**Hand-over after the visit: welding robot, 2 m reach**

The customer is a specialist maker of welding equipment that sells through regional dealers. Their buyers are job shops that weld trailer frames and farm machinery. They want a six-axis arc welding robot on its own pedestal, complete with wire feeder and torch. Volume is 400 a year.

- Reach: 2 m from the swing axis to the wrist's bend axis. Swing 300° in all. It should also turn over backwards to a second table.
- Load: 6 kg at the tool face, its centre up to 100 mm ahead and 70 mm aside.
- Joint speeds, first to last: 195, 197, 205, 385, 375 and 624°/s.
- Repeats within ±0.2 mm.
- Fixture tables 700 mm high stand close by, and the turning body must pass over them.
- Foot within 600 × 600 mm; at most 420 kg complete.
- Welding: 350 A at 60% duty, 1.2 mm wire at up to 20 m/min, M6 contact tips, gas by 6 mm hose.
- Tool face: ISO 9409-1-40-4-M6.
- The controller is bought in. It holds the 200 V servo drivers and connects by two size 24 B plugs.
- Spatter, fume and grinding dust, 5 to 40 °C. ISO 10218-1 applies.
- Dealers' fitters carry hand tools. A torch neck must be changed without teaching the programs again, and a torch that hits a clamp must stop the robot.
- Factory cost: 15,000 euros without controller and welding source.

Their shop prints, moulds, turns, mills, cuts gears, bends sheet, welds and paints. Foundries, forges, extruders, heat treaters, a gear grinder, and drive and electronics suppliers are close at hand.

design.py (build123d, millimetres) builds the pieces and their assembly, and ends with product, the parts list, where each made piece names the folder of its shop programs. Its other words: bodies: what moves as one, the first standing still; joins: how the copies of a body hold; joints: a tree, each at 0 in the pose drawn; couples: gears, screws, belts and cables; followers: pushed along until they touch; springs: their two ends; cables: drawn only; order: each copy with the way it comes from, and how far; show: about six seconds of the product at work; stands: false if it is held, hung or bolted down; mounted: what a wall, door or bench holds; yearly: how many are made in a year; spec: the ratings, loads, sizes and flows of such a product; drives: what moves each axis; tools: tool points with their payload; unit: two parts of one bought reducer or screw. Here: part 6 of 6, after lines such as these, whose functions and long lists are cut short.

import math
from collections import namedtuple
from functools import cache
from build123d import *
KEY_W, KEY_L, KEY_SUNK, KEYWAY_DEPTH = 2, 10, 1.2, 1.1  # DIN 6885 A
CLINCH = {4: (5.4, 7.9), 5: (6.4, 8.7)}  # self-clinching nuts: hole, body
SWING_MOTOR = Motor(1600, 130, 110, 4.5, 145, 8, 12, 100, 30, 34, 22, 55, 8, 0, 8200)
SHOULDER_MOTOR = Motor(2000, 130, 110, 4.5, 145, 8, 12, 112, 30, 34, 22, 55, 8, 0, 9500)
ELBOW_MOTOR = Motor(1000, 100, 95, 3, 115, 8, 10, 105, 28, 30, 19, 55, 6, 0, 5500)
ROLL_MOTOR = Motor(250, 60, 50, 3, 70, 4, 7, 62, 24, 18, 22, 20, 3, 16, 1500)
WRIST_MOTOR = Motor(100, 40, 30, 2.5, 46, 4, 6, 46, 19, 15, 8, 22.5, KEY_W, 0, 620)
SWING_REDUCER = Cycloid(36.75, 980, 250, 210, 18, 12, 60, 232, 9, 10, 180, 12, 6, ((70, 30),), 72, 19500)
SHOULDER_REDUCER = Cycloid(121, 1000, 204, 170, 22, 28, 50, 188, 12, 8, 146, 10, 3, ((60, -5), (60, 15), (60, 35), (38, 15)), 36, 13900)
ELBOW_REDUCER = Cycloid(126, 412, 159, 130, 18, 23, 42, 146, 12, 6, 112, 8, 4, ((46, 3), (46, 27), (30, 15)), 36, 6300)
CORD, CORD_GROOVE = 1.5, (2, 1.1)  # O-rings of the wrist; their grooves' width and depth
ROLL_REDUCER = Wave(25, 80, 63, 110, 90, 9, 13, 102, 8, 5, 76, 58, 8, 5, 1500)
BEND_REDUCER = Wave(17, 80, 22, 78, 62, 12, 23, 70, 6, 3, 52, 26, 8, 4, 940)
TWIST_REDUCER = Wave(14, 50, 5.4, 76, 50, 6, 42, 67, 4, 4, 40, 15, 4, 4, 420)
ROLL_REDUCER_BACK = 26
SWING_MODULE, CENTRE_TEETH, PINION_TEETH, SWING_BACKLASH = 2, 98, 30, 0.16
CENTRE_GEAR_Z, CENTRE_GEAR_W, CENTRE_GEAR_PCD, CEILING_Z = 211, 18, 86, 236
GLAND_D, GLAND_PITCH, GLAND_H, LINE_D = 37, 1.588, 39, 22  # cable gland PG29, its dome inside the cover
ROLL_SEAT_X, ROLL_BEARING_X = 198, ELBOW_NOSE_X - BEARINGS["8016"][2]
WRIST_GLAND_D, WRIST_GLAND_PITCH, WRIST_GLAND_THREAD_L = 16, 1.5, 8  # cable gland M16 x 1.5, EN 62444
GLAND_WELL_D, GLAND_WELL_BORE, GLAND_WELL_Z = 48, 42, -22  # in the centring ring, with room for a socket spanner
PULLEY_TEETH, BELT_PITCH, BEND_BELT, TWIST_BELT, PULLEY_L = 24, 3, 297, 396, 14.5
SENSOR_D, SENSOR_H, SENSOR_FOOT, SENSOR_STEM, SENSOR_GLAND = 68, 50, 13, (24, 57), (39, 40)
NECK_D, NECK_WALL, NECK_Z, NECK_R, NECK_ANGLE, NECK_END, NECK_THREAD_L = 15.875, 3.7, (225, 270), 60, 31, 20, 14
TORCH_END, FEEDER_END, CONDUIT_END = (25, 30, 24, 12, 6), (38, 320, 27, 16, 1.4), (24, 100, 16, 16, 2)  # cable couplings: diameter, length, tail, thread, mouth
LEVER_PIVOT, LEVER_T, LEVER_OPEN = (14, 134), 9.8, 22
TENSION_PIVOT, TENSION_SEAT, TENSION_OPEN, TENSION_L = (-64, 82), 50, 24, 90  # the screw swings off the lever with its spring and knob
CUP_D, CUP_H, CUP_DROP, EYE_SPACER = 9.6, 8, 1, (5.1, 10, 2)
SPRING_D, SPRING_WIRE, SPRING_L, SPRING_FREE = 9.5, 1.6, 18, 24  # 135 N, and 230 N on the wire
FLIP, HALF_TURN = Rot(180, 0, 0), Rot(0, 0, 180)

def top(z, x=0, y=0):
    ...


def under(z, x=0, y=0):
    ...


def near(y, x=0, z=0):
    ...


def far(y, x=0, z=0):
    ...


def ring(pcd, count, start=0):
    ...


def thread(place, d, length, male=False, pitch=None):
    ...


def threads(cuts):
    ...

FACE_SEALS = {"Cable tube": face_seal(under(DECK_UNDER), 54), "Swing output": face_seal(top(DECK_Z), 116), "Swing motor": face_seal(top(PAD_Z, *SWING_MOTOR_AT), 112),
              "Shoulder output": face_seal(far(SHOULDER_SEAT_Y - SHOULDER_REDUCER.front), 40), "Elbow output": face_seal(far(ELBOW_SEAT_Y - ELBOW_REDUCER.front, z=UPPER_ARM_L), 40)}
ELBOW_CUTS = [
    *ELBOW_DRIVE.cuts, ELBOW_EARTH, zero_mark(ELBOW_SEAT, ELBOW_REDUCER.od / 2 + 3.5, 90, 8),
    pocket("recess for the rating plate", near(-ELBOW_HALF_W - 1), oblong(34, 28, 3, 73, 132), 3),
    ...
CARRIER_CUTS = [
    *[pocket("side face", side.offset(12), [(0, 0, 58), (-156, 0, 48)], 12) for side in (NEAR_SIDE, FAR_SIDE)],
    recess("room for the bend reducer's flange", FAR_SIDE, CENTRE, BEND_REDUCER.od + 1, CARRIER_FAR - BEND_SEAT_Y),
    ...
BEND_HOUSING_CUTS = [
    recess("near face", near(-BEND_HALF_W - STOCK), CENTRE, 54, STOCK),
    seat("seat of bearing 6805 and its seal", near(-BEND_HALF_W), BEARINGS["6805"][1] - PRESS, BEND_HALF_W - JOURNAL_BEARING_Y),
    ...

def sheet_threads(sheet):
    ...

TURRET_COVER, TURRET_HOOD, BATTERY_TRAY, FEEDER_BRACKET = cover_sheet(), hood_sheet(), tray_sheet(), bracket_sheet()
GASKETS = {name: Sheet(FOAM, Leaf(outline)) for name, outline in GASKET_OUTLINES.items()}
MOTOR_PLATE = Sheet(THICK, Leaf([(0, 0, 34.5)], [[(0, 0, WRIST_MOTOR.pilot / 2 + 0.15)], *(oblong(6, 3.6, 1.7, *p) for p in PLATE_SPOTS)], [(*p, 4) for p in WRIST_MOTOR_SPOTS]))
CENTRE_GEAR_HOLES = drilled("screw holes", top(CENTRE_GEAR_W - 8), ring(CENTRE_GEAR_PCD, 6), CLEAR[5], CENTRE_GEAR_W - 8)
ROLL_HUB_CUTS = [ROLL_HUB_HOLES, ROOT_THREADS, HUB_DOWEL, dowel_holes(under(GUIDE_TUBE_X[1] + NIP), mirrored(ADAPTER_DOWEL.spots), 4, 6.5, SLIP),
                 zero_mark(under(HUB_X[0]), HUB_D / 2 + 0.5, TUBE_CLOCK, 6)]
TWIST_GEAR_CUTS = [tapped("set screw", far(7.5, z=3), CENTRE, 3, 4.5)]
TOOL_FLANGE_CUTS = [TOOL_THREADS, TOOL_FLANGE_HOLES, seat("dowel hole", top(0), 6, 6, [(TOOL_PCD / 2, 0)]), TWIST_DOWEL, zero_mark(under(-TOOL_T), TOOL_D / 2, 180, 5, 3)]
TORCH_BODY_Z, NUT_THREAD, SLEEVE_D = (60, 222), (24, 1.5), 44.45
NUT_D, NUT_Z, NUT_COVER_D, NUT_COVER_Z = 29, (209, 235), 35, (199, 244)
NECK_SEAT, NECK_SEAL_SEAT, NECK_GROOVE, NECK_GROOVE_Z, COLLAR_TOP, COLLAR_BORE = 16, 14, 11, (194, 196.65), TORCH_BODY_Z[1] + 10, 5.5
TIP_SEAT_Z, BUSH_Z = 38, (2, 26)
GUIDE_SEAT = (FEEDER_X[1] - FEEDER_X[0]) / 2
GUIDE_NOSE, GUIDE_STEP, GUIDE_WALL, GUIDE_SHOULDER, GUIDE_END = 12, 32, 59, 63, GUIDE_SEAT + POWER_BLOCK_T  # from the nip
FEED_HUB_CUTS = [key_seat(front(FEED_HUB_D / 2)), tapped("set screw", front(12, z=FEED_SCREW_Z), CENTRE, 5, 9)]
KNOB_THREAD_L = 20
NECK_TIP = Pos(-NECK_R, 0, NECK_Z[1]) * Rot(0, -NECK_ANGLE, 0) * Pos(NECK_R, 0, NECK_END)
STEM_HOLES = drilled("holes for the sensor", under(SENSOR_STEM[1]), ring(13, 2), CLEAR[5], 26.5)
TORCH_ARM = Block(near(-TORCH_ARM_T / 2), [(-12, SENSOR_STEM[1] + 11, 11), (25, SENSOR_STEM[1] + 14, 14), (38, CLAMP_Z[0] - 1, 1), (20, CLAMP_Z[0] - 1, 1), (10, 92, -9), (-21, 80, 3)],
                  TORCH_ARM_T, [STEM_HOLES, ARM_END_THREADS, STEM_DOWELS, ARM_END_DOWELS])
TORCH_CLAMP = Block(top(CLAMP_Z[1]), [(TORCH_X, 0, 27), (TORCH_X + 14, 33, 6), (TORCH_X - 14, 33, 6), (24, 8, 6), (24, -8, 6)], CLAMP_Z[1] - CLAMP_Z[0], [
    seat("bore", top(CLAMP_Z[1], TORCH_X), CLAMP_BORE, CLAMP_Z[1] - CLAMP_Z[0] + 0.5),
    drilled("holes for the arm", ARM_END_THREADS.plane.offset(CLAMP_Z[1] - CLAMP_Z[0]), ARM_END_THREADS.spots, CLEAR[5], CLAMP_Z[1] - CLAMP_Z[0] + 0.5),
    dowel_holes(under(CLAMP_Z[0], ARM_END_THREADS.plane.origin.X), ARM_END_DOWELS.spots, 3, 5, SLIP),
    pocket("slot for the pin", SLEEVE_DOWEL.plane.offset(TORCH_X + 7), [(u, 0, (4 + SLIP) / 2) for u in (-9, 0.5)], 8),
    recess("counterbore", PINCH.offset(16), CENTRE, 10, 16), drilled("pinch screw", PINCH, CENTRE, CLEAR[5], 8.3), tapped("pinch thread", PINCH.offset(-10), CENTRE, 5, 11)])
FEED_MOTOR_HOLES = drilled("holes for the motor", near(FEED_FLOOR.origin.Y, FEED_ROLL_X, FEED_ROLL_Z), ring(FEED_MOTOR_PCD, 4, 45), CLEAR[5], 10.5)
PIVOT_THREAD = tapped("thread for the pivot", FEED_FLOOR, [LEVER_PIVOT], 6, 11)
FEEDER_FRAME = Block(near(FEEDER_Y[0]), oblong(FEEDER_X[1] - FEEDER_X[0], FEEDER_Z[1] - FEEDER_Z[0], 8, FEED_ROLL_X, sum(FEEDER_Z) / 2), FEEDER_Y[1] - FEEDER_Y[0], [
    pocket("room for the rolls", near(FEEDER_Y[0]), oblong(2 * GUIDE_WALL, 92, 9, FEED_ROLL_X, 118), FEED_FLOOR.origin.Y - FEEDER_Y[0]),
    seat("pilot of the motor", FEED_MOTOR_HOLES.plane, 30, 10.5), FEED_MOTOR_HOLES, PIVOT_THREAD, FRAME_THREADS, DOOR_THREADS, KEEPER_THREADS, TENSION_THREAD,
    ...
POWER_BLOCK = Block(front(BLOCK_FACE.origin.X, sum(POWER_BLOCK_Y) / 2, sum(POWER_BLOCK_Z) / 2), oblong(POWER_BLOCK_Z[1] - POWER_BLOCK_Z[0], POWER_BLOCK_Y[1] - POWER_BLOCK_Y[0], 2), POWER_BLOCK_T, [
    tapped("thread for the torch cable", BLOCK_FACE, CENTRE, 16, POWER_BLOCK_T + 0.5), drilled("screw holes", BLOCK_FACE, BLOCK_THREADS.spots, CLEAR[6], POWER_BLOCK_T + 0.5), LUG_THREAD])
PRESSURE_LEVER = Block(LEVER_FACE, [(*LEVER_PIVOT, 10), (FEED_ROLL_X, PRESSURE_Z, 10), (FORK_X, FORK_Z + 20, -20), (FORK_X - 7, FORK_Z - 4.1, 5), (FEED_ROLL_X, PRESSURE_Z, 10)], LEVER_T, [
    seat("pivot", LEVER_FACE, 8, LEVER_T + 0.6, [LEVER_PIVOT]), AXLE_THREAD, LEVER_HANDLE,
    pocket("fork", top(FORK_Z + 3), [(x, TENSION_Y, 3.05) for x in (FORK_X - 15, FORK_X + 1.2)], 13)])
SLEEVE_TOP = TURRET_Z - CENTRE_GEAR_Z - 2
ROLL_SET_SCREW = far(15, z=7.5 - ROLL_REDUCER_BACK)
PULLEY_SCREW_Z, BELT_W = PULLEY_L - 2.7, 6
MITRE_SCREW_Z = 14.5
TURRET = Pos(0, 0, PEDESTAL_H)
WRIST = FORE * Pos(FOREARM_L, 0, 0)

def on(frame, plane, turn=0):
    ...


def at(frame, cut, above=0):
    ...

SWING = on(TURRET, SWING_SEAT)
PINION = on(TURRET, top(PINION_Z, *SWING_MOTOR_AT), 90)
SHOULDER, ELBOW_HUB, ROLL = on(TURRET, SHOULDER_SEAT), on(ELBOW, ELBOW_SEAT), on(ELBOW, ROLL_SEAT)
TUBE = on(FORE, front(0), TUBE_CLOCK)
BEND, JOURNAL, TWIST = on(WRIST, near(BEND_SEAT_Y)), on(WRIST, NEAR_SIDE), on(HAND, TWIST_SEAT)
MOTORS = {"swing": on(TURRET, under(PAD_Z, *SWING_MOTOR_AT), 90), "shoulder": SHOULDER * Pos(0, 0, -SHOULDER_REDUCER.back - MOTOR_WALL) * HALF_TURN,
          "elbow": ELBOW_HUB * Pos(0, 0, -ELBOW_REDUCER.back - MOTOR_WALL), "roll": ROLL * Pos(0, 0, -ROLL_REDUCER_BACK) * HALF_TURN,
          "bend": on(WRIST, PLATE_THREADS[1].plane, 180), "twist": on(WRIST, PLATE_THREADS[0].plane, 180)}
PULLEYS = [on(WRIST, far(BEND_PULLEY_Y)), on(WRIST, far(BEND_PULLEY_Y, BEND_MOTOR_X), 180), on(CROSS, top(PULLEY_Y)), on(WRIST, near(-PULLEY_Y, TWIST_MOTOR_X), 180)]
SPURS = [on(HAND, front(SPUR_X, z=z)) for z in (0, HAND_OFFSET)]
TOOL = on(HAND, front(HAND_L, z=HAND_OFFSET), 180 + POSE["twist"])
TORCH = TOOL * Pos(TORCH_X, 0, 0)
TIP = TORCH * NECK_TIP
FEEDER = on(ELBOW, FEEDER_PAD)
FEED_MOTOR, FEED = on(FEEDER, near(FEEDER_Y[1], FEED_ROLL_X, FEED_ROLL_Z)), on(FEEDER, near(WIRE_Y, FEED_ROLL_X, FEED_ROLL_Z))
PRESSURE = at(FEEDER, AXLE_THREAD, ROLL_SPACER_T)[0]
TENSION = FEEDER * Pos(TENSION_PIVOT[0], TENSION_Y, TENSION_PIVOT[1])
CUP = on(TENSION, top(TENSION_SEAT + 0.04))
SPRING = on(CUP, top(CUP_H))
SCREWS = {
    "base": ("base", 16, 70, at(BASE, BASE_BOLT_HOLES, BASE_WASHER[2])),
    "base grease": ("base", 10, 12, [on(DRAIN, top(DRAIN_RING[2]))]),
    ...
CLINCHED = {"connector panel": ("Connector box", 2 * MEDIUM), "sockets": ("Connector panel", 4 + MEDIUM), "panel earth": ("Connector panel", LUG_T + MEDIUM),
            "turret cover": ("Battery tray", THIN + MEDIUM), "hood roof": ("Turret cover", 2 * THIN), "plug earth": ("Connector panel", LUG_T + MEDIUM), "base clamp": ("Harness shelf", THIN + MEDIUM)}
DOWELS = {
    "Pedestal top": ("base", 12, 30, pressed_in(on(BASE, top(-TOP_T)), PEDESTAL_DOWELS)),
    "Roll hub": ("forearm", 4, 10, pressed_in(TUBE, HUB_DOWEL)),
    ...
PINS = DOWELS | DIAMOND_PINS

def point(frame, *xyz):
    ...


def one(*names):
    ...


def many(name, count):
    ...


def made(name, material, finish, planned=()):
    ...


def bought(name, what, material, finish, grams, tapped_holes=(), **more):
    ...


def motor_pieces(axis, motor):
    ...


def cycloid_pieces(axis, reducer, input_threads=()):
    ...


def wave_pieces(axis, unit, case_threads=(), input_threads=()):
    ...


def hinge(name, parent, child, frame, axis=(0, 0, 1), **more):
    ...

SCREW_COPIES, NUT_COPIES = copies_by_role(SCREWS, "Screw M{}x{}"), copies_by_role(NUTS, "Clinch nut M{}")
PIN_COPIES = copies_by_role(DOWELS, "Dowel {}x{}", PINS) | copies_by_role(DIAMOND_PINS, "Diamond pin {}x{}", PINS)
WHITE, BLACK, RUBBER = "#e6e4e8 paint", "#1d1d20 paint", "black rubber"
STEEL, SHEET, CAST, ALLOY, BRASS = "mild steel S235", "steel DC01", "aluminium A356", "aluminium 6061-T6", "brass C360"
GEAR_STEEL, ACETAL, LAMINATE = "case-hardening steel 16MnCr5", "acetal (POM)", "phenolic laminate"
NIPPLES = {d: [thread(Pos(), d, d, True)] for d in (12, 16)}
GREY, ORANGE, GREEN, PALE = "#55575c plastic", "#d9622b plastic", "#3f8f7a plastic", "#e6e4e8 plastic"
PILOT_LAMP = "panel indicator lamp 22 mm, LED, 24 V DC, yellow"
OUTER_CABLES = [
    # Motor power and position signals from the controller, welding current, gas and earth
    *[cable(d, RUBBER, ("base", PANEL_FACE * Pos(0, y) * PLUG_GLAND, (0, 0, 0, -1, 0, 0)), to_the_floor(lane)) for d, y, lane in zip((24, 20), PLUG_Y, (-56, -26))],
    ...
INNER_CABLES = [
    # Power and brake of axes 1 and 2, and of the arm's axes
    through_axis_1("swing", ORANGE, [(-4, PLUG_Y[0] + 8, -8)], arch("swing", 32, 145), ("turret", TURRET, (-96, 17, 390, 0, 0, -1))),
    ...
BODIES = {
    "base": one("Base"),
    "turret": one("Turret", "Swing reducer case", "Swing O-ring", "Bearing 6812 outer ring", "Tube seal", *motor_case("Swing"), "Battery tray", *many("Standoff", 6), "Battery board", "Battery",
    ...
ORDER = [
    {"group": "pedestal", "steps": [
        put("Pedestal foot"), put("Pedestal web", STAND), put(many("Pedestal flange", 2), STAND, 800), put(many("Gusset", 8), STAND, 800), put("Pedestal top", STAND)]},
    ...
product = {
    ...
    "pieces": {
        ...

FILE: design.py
        **made("Elbow housing", CAST, WHITE, threads(ELBOW_CUTS)), **made("Elbow lid", SHEET, WHITE), **made("Roll cover", SHEET, WHITE),
        **made("Roll hub", ALLOY, WHITE, threads(ROLL_HUB_CUTS)), **made("Guide tube", "stainless steel 304", "chrome"),
        **made("Roll adapter", "steel C45", "steel"), **made("Bearing ring", "steel C45", WHITE),
        **made("Forearm tube", CAST, WHITE), **made("Centring ring", ALLOY, "aluminium", [thread(Pos(0, 0, GLAND_WELL_Z), WRIST_GLAND_D, WRIST_GLAND_THREAD_L, pitch=WRIST_GLAND_PITCH)]),
        **made("Wrist carrier", CAST, WHITE, threads(CARRIER_CUTS)), **made("Wrist cover", CAST, WHITE), **made("Motor plate", STEEL, "zinc steel", sheet_threads(MOTOR_PLATE)),

        **made("Bend journal", "steel C45", "steel"), **made("Bend housing", CAST, WHITE, threads(BEND_HOUSING_CUTS)),
        **made("Cross shaft", "steel C45", "steel"), **made("Lay shaft", "steel C45", "steel"), **made("Twist gear", GEAR_STEEL, "steel", threads(TWIST_GEAR_CUTS)),
        **made("Twist cover", ALLOY, WHITE), **made("Tool flange", "steel C45", "blackened steel", threads(TOOL_FLANGE_CUTS)),
        **made("Torch arm", ALLOY, BLACK, threads(TORCH_ARM.cuts)), **made("Torch clamp", ALLOY, BLACK, threads(TORCH_CLAMP.cuts)),
        **made("Torch sleeve", LAMINATE, "black plastic"),
        **made("Torch body", BRASS, "brass", [thread(under(TORCH_BODY_Z[0]).location, 12, 16), thread(Pos(0, 0, TORCH_BODY_Z[1]), NUT_THREAD[0], 14, True, NUT_THREAD[1])]),
        **made("Torch neck", "copper", "copper", [thread(NECK_TIP, 10, NECK_THREAD_L)]), **made("Neck collar", BRASS, "brass"),
        **made("Hand nut", BRASS, "brass", [thread(under(NUT_Z[0]).location, NUT_THREAD[0], 15, False, NUT_THREAD[1])]),
        **made("Nut cover", LAMINATE, "black plastic"), **made("Neck jacket", "stainless steel 304", "blackened steel"),
        **made("Tip holder", "copper", "copper", [thread(Pos(0, 0, -3), 10, 10, True), thread(Pos(0, 0, BUSH_Z[1] + 1), 12, 22, True), thread(Pos(0, 0, TIP_SEAT_Z), 6, 8)]),
        **made("Gas nozzle", "copper", "copper"),
        **made("Feeder bracket", STEEL, WHITE, sheet_threads(FEEDER_BRACKET)), **made("Power block", BRASS, "brass", threads(POWER_BLOCK.cuts)),
        **made("Feeder frame", LAMINATE, "#c9cad0 paint", threads(FEEDER_FRAME.cuts)), **made("Feeder door", "ABS", "#39404f plastic"),
        **made("Feed roll", GEAR_STEEL, "steel"), **made("Roll insulator", LAMINATE, "brown plastic"), **made("Feed hub", "steel C45", "steel", threads(FEED_HUB_CUTS)),
        **made("Pressure lever", "steel C45", "blackened steel", threads(PRESSURE_LEVER.cuts)),
        **made("Pressure spring", "spring steel", "steel"), **made("Spring cup", "steel C45", "blackened steel"),
        **made("Tension knob", ACETAL, "black plastic", [thread(under(0).location, 5, KNOB_THREAD_L)]),
        **made("Wire guide", BRASS, "brass"), **made("Outlet guide", BRASS, "brass"),
        **made("Block cover", "ABS", "#39404f plastic"), **made("Conduit cover", LAMINATE, "black plastic"),
        **made("Conduit socket", BRASS, "brass", [thread(Pos(0, 0, GUIDE_END), 16, 17), thread(Pos(0, 0, GUIDE_SEAT - 4), 16, 17, True)]),
        **motor_pieces("Swing", SWING_MOTOR), **motor_pieces("Shoulder", SHOULDER_MOTOR), **motor_pieces("Elbow", ELBOW_MOTOR), **motor_pieces("Roll", ROLL_MOTOR), **motor_pieces("Wrist", WRIST_MOTOR),
        **cycloid_pieces("Swing", SWING_REDUCER, [thread(under(SLEEVE_TOP, *p).location, 5, 9.5) for p in CENTRE_GEAR_HOLES.spots]),
        **cycloid_pieces("Shoulder", SHOULDER_REDUCER), **cycloid_pieces("Elbow", ELBOW_REDUCER),
        **wave_pieces("Roll", ROLL_REDUCER, [thread(under(-ROLL_REDUCER_BACK, *p).location, ROLL_MOTOR.screw, 10) for p in ring(ROLL_MOTOR.pcd, 4, 45)], [thread(ROLL_SET_SCREW.location, 3, 4)]),
        **wave_pieces("Bend", BEND_REDUCER), **wave_pieces("Twist", TWIST_REDUCER),
        **{f"Bearing {name} {part} ring": {"bought": f"BEARING {name}"} for name in ("688", "6805", "6200") for part in ("inner", "outer")},
        **bought("Bearing 6812 inner ring", "thin section ball bearing 6812, 60 x 78 x 10", "bearing steel", "bright steel", 40),
        **bought("Bearing 6812 outer ring", "thin section ball bearing 6812, 60 x 78 x 10", "bearing steel", "bright steel", 65),
        **bought("Bearing 8016 inner ring", "crossed roller bearing 80 x 120 x 16, sealed", "bearing steel", "bright steel", 298),
        **bought("Bearing 8016 outer ring", "crossed roller bearing 80 x 120 x 16, sealed", "bearing steel", "bright steel", 402),
        **bought("Guide seal", "shaft seal DIN 3760 14 x 24 x 7", "rubber FKM", RUBBER, 4), **bought("Guide bush", "flanged plastic plain bush 14 x 16 x 8", "acetal", GREY, 0.8),
        **bought("End washer", "shaft end washer 6.6 x 28 x 3, hardened", "steel C45", "blackened steel", 14), **bought("Tube end bush", "nylon end bush for 9/16 inch tube", "PA6", "black plastic", 0.6),
        **bought("Key", f"parallel key DIN 6885 A {KEY_W} x {KEY_W} x {KEY_L}", "steel C45", "bright steel", 0.3), **bought("Mitre spacer", "bearing spacer ring 8 x 10.5 x 6", "steel", "bright steel", 1.7),
        **bought("Tube seal", "shaft seal DIN 3760 50 x 65 x 8", "rubber NBR", RUBBER, 18), **bought("Input seal", "shaft seal DIN 3760 35 x 52 x 7", "rubber FKM", RUBBER, 14),
        **bought("Journal seal", "shaft seal 28 x 37 x 4", "rubber NBR", RUBBER, 3), **bought("Cross shaft seal", "shaft seal 8 x 14 x 4", "rubber FKM", RUBBER, 1),
        "Bend O-ring": {"bought": f"ORING 34x{CORD}"}, **bought("Twist O-ring", f"O-ring 57 x {CORD}, laid in a pear-shaped groove", "rubber NBR", RUBBER, 0.4),
        **bought("Pulley", "timing pulley HTD 3M, 24 teeth, 6 mm belt, bore 8 with keyway", "aluminium 6061", "aluminium", 11, [thread(far(8, z=PULLEY_SCREW_Z).location, 3, 4)]),
        **bought("Pulley spacer", "bearing spacer ring 8 x 10.5 x 3", "steel", "bright steel", 0.8), **bought("Roll spacer", "support washer DIN 988 10 x 16 x 1.5", "steel", "bright steel", 1.4),
        **bought("Bend belt", f"timing belt HTD 3M, 6 wide, endless, {BEND_BELT} long", "rubber", RUBBER, 4, flexible=True),
        **bought("Twist belt", f"timing belt HTD 3M, 6 wide, endless, {TWIST_BELT} long", "rubber", RUBBER, 5, flexible=True),
        **bought("Mitre gear", "hardened mitre gear, module 1, 20 teeth, bore 8 with keyway", "steel C45", "blackened steel", 11, [thread(far(6.5, z=MITRE_SCREW_Z).location, 3, 2.5)]),
        **bought("Buffer", "polyurethane sleeve 22 x 30 x 20, black", "TPU", RUBBER, 8), **bought("Elbow buffer", "polyurethane sleeve 24 x 32 x 16, natural", "TPU", PALE, 7),
        **bought("Shoulder buffer", "polyurethane sleeve 30 x 50 x 20, black", "TPU", RUBBER, 30), **bought("Eye bolt", "eye bolt DIN 580 M12", "steel", "zinc steel", 163, [thread(Pos(), 12, 20.5, True)]),
        **bought("Saddle insert", "slit rubber insert for a cable clamp, 56 x 58 x 14, holes 21, 21 and 27", "rubber EPDM", RUBBER, 32),
        **bought("Harness insert", "slit rubber insert for a cable clamp, 46 x 46 x 14, seven holes for cables of 4 to 15", "rubber EPDM", RUBBER, 27),
        **bought("Bulkhead grommet", "slit sealing grommet 36, five holes for cables of 4 to 11", "rubber EPDM", RUBBER, 13),
        **bought("Cable tie", "cable tie 4.8 x 200, nylon, 220 N", "PA6", "black plastic", 1, flexible=True),
        **bought("Wrist earth lug", "ring terminal M4 for 1 mm2", "copper", "tin", 1), **bought("Torch cable clamp", "hose clamp with cross screw, 23 to 25 mm, band 9 wide", "steel", "blackened steel", 18),
        **bought("Cable seal", "slit foam cable entry block 44 x 36 x 20", "foam rubber", RUBBER, 5),
        **bought("Black hole plug", "ribbed sealing plug 8, black", "rubber", RUBBER, 0.5), **bought("White hole plug", "ribbed sealing plug 8, white", "silicone", PALE, 0.5),
        **bought("Floor anchor", "floor anchor M20 with washer and nut", "steel", "zinc steel", 195),
        **bought("Sealing ring", "copper sealing ring DIN 7603 A 6 x 10 x 1", "copper", "copper", 0.4), **bought("Drain ring", "copper sealing ring DIN 7603 A 10 x 16 x 1", "copper", "copper", 1.1),
        **{f"{name} O-ring": {"bought": f"ORING {cut.d - 4}x2"} for name, cut in FACE_SEALS.items()}, "Neck O-ring": {"bought": f"ORING {NECK_GROOVE}x2"},
        **bought("Cable gland", "cable gland PG29, cable 18 to 25 mm, nylon, IP68", "PA6", "black plastic", 40, [thread(Pos(), GLAND_D, 10, True, GLAND_PITCH)]),
        **bought("Gland nut", "lock nut PG29, nylon", "PA6", "black plastic", 6, [thread(Pos(0, 0, 7), GLAND_D, 7, pitch=GLAND_PITCH)]),
        **bought("Harness bush", "ribbed rubber cable bush 27 x 36", "rubber", RUBBER, 9),
        **bought("Earth lug", "ring terminal M5 for 4 mm2", "copper", "tin", 2), **{f"Clinch nut M{d}": {"bought": f"CLINCH M{d}"} for d in CLINCH},
        **bought("Tie mount", "self-adhesive cable tie mount 28 x 28", "PA6", "black plastic", 2),
        **bought("Socket", "heavy-duty connector size 24 B, keyed, 500 V 40 A", "aluminium", "#77777d paint", 300),
        **bought("Plug", "heavy-duty connector size 24 B, keyed, 500 V 40 A", "aluminium", "#5c5c64 paint", 420),
        **bought("Welding terminal", "insulated welding cable socket 350 A", "brass", "black plastic", 120),
        **bought("Gas port", "push-in bulkhead union M12 x 1 for 6 mm hose", "brass", "nickel", 24, [thread(Pos(), 12, 17, True, 1)]),
        **bought("Gas port nut", "hex lock nut M12x1, 15 across flats, 2.5 high", "brass", "nickel", 1.7, [thread(Pos(0, 0, 2.5), 12, 2.5, pitch=1)]),
        **bought("Battery", "lithium battery pack 3.6 V 5 Ah in a holder, fused, with lead and plug", "ABS", "black plastic", 55),
        **bought("Servo lamp", PILOT_LAMP, "brass", "black paint", 48, [thread(Pos(), 22, 28, True, 1)]), **bought("Servo lamp lens", PILOT_LAMP, "PC", "#e8d21e plastic", 1),
        **bought("Servo lamp nut", PILOT_LAMP, "brass", "nickel", 4, [thread(Pos(0, 0, 3), 22, 3, pitch=1)]),
        **bought("Collision sensor", "torch collision sensor 24 V, spring loaded, for ISO 9409-1-40-4-M6", "aluminium", BLACK, 480,
                 [thread(Pos(*p, SENSOR_STEM[1]), 5, 11) for p in STEM_HOLES.spots]),
        **bought("Torch cable end", "welding cable nipple M12, 350 A", "brass", "black plastic", 70, NIPPLES[12]),
        **bought("Torch cable plug", "torch cable plug 350 A with swivel nipple M16, liner seal, gas inlet and boot", "brass", "black plastic", 410, NIPPLES[16]),
        **bought("Cable ferrule", "crimp ferrule 27 x 31 x 24", "aluminium", "aluminium", 12),
        **bought("Conduit coupling", "wire conduit coupling M16", "brass", "black plastic", 85, NIPPLES[16]),
        **bought("Contact tip", "contact tip M6 for 1.2 mm wire", "copper", "copper", 9, [thread(Pos(), 6, 7, True)]),
        **bought("Nozzle bush", "nozzle insulator M12 for 350 A torches, mica-silicone laminate, 500 C", "ceramic", "brown plastic", 10, [thread(Pos(0, 0, BUSH_Z[1]), 12, BUSH_Z[1] - BUSH_Z[0])]),
        **bought("Neck insulator", "swan neck insulating ring 18 x 23 x 10 for 350 A torches, mica-silicone laminate, 500 C", "ceramic", "brown plastic", 3.5),
        **bought("Neck sleeving", "insulating sleeving 16 x 1.2, glass braid in silicone, 4 kV, 300 C", "silicone", "brown plastic", 9),
        **bought("Feed motor", "planetary gear motor 24 V 80 W with encoder, 200 rpm", "steel", "black paint", 1750, [thread(Pos(*p), 5, 12) for p in FEED_MOTOR_HOLES.spots]),
        **bought("Feed motor shaft", "planetary gear motor 24 V 80 W with encoder, 200 rpm", "steel", "bright steel", 40),
        **bought("Gas valve", "solenoid gas valve 24 V 4 W", "brass", "black plastic", 260),
        **bought("Pivot screw", "shoulder screw ISO 7379 8 x 10, M6", "steel", "blackened steel", 11, [thread(Pos(), 6, 9.5, True)]),
        **bought("Tension screw", "swing bolt DIN 444 LB M5 x 90", "steel", "zinc steel", 17, [thread(Pos(0, 0, TENSION_L), 5, 24, True)]),
        **bought("Tension pivot", "shoulder screw 5 x 8, M4", "steel", "blackened steel", 4, [thread(Pos(), 4, 5, True)]),
        **bought("Tension spacer", "spacer washer 5 x 10 x 2", "steel", "bright steel", 0.9), **bought("Tension sleeve", "spacer tube 5.1 x 6 x 43", "stainless steel", "stainless steel", 2.7),
        **bought("Thumb screw", "knurled thumb screw DIN 653 M4 x 12", "steel", "zinc steel", 6.5, [thread(Pos(), 4, 12, True)]), **bought("Door keeper", "nylon panel clip for 5 mm panels", "PA6", PALE, 1.5),
        **bought("Lug port plug", "snap-in hole plug 25 mm, nylon", "PA6", "black plastic", 2.3),
        **bought("Welding lug", "tubular cable lug 70 mm2, M10", "copper", "tin", 38), **bought("Lug washer", "conical spring washer DIN 6796 M10, pressed flat", "spring steel", "zinc steel", 6.5),
        **bought("Cable clip", "rubber-lined P-clip 22 mm, M6", "steel", "zinc steel", 14),
        "Standoff": {"bought": "STANDOFF M3x10"}, "Nut M16": {"bought": "ISO4032 M16"}, "Washer M16": {"bought": "ISO7089 M16"}, "Wrist gland": {"bought": "GLAND M16"},
        **{f"Dowel {d}x{length}": {"bought": f"ISO2338 {d}x{length}"} for _, d, length, _ in DOWELS.values()},
        **bought("Diamond pin 4x22", "diamond locating pin 4 x 22, hardened and ground", "steel", "bright steel", 1.9),
        **bought("Diamond pin 10x24", "diamond locating pin 10 x 24, hardened and ground", "steel", "bright steel", 12),
        **{f"Set screw {size}": {"bought": f"ISO4026 {size}"} for size in ("M3x3", "M5x6")},
        **{f"Screw M{d}x{length}": {"bought": f"ISO4762 M{d}x{length}"} for _, d, length, _ in SCREWS.values()},
    },
    "bodies": {body: copies + [name for table, names in ((SCREWS, SCREW_COPIES), (PINS, PIN_COPIES)) for role, (holder, *_) in table.items() if holder == body for name in names[role]]
               for body, copies in BODIES.items()},
    "joins": [
        # MAG fillet welds on the pedestal
        *[[name, "Pedestal foot-1", "weld"] for name in one("Pedestal web", *many("Pedestal flange", 2), *many("Gusset", 8))],
        *[[name, other, "weld"] for name in many("Pedestal flange", 2) for other in one("Pedestal web", "Pedestal top")],
        *[[f"Gusset-{k + 1}", f"Pedestal flange-{k // 4 + 1}", "weld"] for k in range(8)],
        ["Tie mount-1", "Pedestal flange-1", "glue"],
        ["Neck collar-1", "Torch neck-1", "solder"],  # silver brazed with a flame, in a jig that sets the pin in the plane of the bend
        # Retaining compound: each ball bearing is pressed on one ring only, and the other slides in
        *[[*one(a, b), "glue"] for a, b in [("Guide tube", "Roll adapter"), ("Bearing 6812 outer ring", "Turret"), ("Bearing 6805 inner ring", "Bend journal"),
                                            *zip(many("Bearing 688 outer ring", 4), ["Bend journal"] * 2 + ["Bend housing"] * 2)]],
        *[[name, "Roll insulator-1", "glue"] for name in one("Feed hub", "Feed roll")], *[[f"Saddle insert-{k}", f"Cable saddle-{k}", "glue"] for k in (1, 2, 3)],
        *[[f"Harness insert-{k}", f"Harness saddle-{k}", "glue"] for k in (1, 2)],
        *[[f"{name} gasket-1", f"Turret {sheet}-1", "glue"] for name, sheet in zip(GASKETS, ("cover", "hood", "floor", "bulkhead"))],
        *[[name, *SCREW_COPIES[f"{axis} stop"], "glue"] for name, axis in (("Shoulder buffer-1", "shoulder"), ("Elbow buffer-1", "elbow"))],
        ["Buffer-1", "Stop pin-1", "glue"], ["Stop pin-1", "Base-1", "glue"],  # a low-strength compound lets the pin be drawn
        # Shafts under turning inner rings are k5, and seals and plastic bushes are up to 0.3 over their bores: all stand here at their nominal size
        *[[*one(a, b), "press"] for a, b in [
            ("Bearing 6812 inner ring", "Centre gear"), ("Tube seal", "Turret"), ("Input seal-1", "Turret"), ("Input seal-2", "Elbow housing"),
            ("Harness bush-1", "Turret"), ("Harness bush-2", "Elbow housing"), *((name, "Battery tray") for name in many("Standoff", 6)),
            ("Bell mouth", "Cable tube"), ("Bulkhead grommet", "Turret bulkhead"), ("Cable seal", "Elbow housing"), ("Guide seal", "Roll reducer input"), ("Guide bush", "Roll motor encoder"),
            *((name, "Guide tube") for name in many("Tube end bush", 2)), *((name, host) for host, names in PIN_COPIES.items() for name in names),
            ("Journal seal", "Bend housing"), ("Cross shaft seal", "Bend journal"), ("Bearing 6805 outer ring", "Bend housing"), *zip(many("Bearing 688 inner ring", 4), ["Cross shaft"] * 2 + ["Lay shaft"] * 2),
            *((name, "Turret") for name in many("Black hole plug", 6)), *zip(many("White hole plug", 8), ["Upper arm"] * 4 + ["Elbow housing"] * 4),
            *((name, CLINCHED[role][0]) for role, names in NUT_COPIES.items() for name in names)]],
        ["Servo lamp lens-1", "Servo lamp-1", "glue"],  # as sold
        ["Torch body-1", "Torch sleeve-1", "glue"],  # heat-resistant epoxy, in a jig that lines up slot and pin
        ["Nut cover-1", "Hand nut-1", "glue"],
        ["Conduit cover-1", "Conduit socket-1", "glue"], ["Lug port plug-1", "Block cover-1", "press"],
        ["Centring ring-1", "Forearm tube-1", "glue"],  # retaining compound, against the twist of the wrist's cable
        ["Neck jacket-1", "Neck sleeving-1", "crimp"], ["Neck sleeving-1", "Torch neck-1", "crimp"],  # the jacket is swaged down on the sleeving
        ["Gas nozzle-1", "Nozzle bush-1", "crimp"], ["Cable ferrule-1", "Torch cable plug-1", "crimp"], ["Torch cable clamp-1", "Torch cable end-1", "clamp"],
    ],
    # Swing, shoulder and elbow have buffers beyond their ranges. The ranges are the bare arm's: with these welding cables the controller keeps roll and twist to about half,
    # and past -140 the upper arm pushes the slack loop of the welding lead aside
    "joints": [
        hinge("swing", "base", "turret", SWING * FLIP), hinge("centre gear", "turret", "centre gear", on(TURRET, top(CEILING_Z))), hinge("swing rotor", "turret", "swing rotor", PINION),
        hinge("shoulder", "turret", "upper arm", SHOULDER * FLIP), hinge("shoulder rotor", "turret", "shoulder rotor", MOTORS["shoulder"] * FLIP),
        hinge("elbow", "upper arm", "elbow housing", ELBOW_HUB * FLIP), hinge("elbow rotor", "elbow housing", "elbow rotor", MOTORS["elbow"] * FLIP),
        hinge("roll", "elbow housing", "forearm", on(TUBE, top(ROLL_BEARING_X))), hinge("roll rotor", "elbow housing", "roll rotor", MOTORS["roll"]),
        hinge("bend", "forearm", "bend housing", WRIST, (0, 1, 0)), hinge("bend input", "forearm", "bend input", PULLEYS[0]), hinge("bend rotor", "forearm", "bend rotor", PULLEYS[1]),
        hinge("twist", "bend housing", "tool", TOOL), hinge("twist input", "bend housing", "twist input", TWIST), hinge("lay shaft", "bend housing", "lay shaft", SPURS[0]),
        hinge("cross shaft", "bend housing", "cross shaft", JOURNAL), hinge("twist rotor", "forearm", "twist rotor", PULLEYS[3]),
        hinge("wire feed", "elbow housing", "feed roll", FEED * FLIP),
        # The spring holds the lever's roll on the wire, and the wire turns that roll
        hinge("pressure lever", "elbow housing", "pressure lever", at(FEEDER, PIVOT_THREAD)[0], range=[-LEVER_OPEN, 0.7], after={"tension screw": TENSION_OPEN}),
        hinge("pressure roll", "pressure lever", "pressure roll", PRESSURE),
        hinge("tension screw", "elbow housing", "tension screw", on(TENSION, near(0)), range=[-1, TENSION_OPEN], holds_by=one("Spring cup", "Pressure lever")),
        {**hinge("spring cup", "tension screw", "spring cup", CUP, range=[-CUP_DROP, 2]), "type": "slide"},
    ],
    "couples": [
        {"follows": "centre gear", "drive": "swing", "ratio": -SWING_REDUCER.ratio, "between": one("Swing reducer input", "Swing reducer output"), "unit": True},
        {"follows": "swing rotor", "drive": "centre gear", "ratio": -CENTRE_TEETH / PINION_TEETH, "between": one("Swing pinion", "Centre gear")},
        {"follows": "shoulder rotor", "drive": "shoulder", "ratio": SHOULDER_REDUCER.ratio, "between": one("Shoulder reducer input", "Shoulder reducer output"), "unit": True},
        {"follows": "elbow rotor", "drive": "elbow", "ratio": -ELBOW_REDUCER.ratio, "between": one("Elbow reducer input", "Elbow reducer output"), "unit": True},
        {"follows": "roll rotor", "drive": "roll", "ratio": -ROLL_REDUCER.ratio, "between": one("Roll reducer input", "Roll reducer output"), "unit": True},
        {"follows": "bend input", "drive": "bend", "ratio": -BEND_REDUCER.ratio, "between": one("Bend reducer input", "Bend reducer output"), "unit": True},
        {"follows": "bend rotor", "drive": "bend input", "between": ["Pulley-2", "Pulley-1"], "belt": "Bend belt-1"},
        {"follows": "twist input", "drive": "twist", "ratio": -TWIST_REDUCER.ratio, "between": one("Twist reducer input", "Twist reducer output"), "unit": True},
        {"follows": "lay shaft", "drive": "twist input", "ratio": -1, "between": ["Twist gear-1", "Twist gear-2"]},
        # A bend also turns the cross shaft against its belt, one to one, and the controller takes that out
        {"follows": "cross shaft", "drive": "lay shaft", "ratio": -1, "between": ["Mitre gear-1", "Mitre gear-2"]},
        {"follows": "twist rotor", "drive": "cross shaft", "between": ["Pulley-4", "Pulley-3"], "belt": "Twist belt-1"},
    ],
    "followers": [{"joint": "spring cup", "between": one("Spring cup", "Pressure lever"), "toward": -1}],
    "springs": [{"copy": "Pressure spring-1", "from": ["spring cup", point(SPRING)], "to": ["tension screw", point(SPRING, 0, 0, SPRING_L)]}],
    "drives": [
        {"joint": "swing", "by": one("Swing motor stator", "Swing motor rotor"), "rated": 730, "peak": 1500, "speed": 195, "brake": True},
        {"joint": "shoulder", "by": one("Shoulder motor stator", "Shoulder motor rotor"), "rated": 920, "peak": 2000, "speed": 197, "brake": True},
        {"joint": "elbow", "by": one("Elbow motor stator", "Elbow motor rotor"), "rated": 320, "peak": 700, "speed": 205, "brake": True},
        {"joint": "roll", "by": one("Roll motor stator", "Roll motor rotor"), "rated": 44, "peak": 60, "speed": 385, "brake": True},
        {"joint": "bend", "by": ["Wrist motor stator-1", "Wrist motor rotor-1"], "rated": 19, "peak": 43, "speed": 375, "brake": True},
        {"joint": "twist", "by": ["Wrist motor stator-2", "Wrist motor rotor-2"], "rated": 5.4, "peak": 18, "speed": 624, "brake": True, "with": "bend"},
        {"joint": "wire feed", "by": one("Feed motor", "Feed motor shaft"), "rated": 3, "peak": 6, "speed": 1200},
    ],
    "tools": [{"on": "Tool flange-1", "at": point(TOOL), "payload_kg": 6}],
    # The controller and the welding source stand in cabinets of their own and are left out. The stop buttons there open the drives' contactor and let all six brakes close.
    # Every rail is fused at its source there; the battery has its own fuse.
    # Plug 1 (500 V, 40 A a pin): six 200 V three-phase servo drivers and earth; peak current and wire:
    #   swing 30 A, 2 mm2; shoulder 36 A, 2 mm2; elbow 19 A, 1.25 mm2; roll 6 A, 0.5 mm2; bend and twist 3.3 A, 0.3 mm2.
    #   Brake rail 24 V 3.2 A from the controller, one switched output a brake, in each motor's power cable. The lamp (24 V, 15 mA) hangs on the servo-on output.
    #   Earth: 4 mm2 to panel, pedestal, base, turret, upper arm and elbow housing; 1 mm2 on to the wrist carrier, which the forearm tube is screwed to on bare faces.
    # Plug 2: encoder rail 5 V 0.6 A and one serial pair an encoder, through the battery board, which adds the back-up rail of 3.6 V 0.4 mA from the battery.
    # Feeder control cable: feed motor 24 V 5 A from the source's driver, with its encoder; gas valve 24 V 0.17 A; the collision sensor's closed contact, 24 V 10 mA, into the stop circuit.
    # Welding terminal: 350 A at 60% duty on 70 mm2, to the lug on the feeder's power block and through the torch cable to the contact tip; it returns through the work.
    "cables": OUTER_CABLES + INNER_CABLES,
    "order": ORDER,
    "show": [
        {"move": {"swing": 160, "shoulder": -30, "elbow": 20, "roll": 45, "bend": -30, "twist": -50}, "seconds": 1.5},
        {"move": {"swing": -12, "shoulder": -4, "elbow": -3, "roll": 5, "bend": 0, "twist": 30}, "seconds": 1.5},
        {"move": {"shoulder": 2}, "seconds": 0.4},
        {"move": {"swing": 0, "shoulder": 0, "elbow": 0, "roll": 0, "twist": 0, "wire feed": 720}, "seconds": 1.4, "steady": True},
        {"move": {"swing": 12, "shoulder": 2, "elbow": -3, "roll": -5, "twist": -30, "wire feed": 1440}, "seconds": 1.4, "steady": True},
        {"move": {"swing": 0, "shoulder": -10, "elbow": 0, "roll": 0, "twist": 0}, "seconds": 0.8},
    ],
    "spec": {"grams": 367000, "mates": [["Tool flange-1", "PCD 40"]],
             "flows": [{"of": "argon", "bar": 0.1, "in": point(TORCH, 0, 0, TORCH_BODY_Z[0] - TORCH_END[1] + 2), "out": point(TIP, 5, 0, 62), "bore": 1.5}]},
    "stands": False,
    "mounted": one("Pedestal foot", *many("Floor anchor", 4)),
}
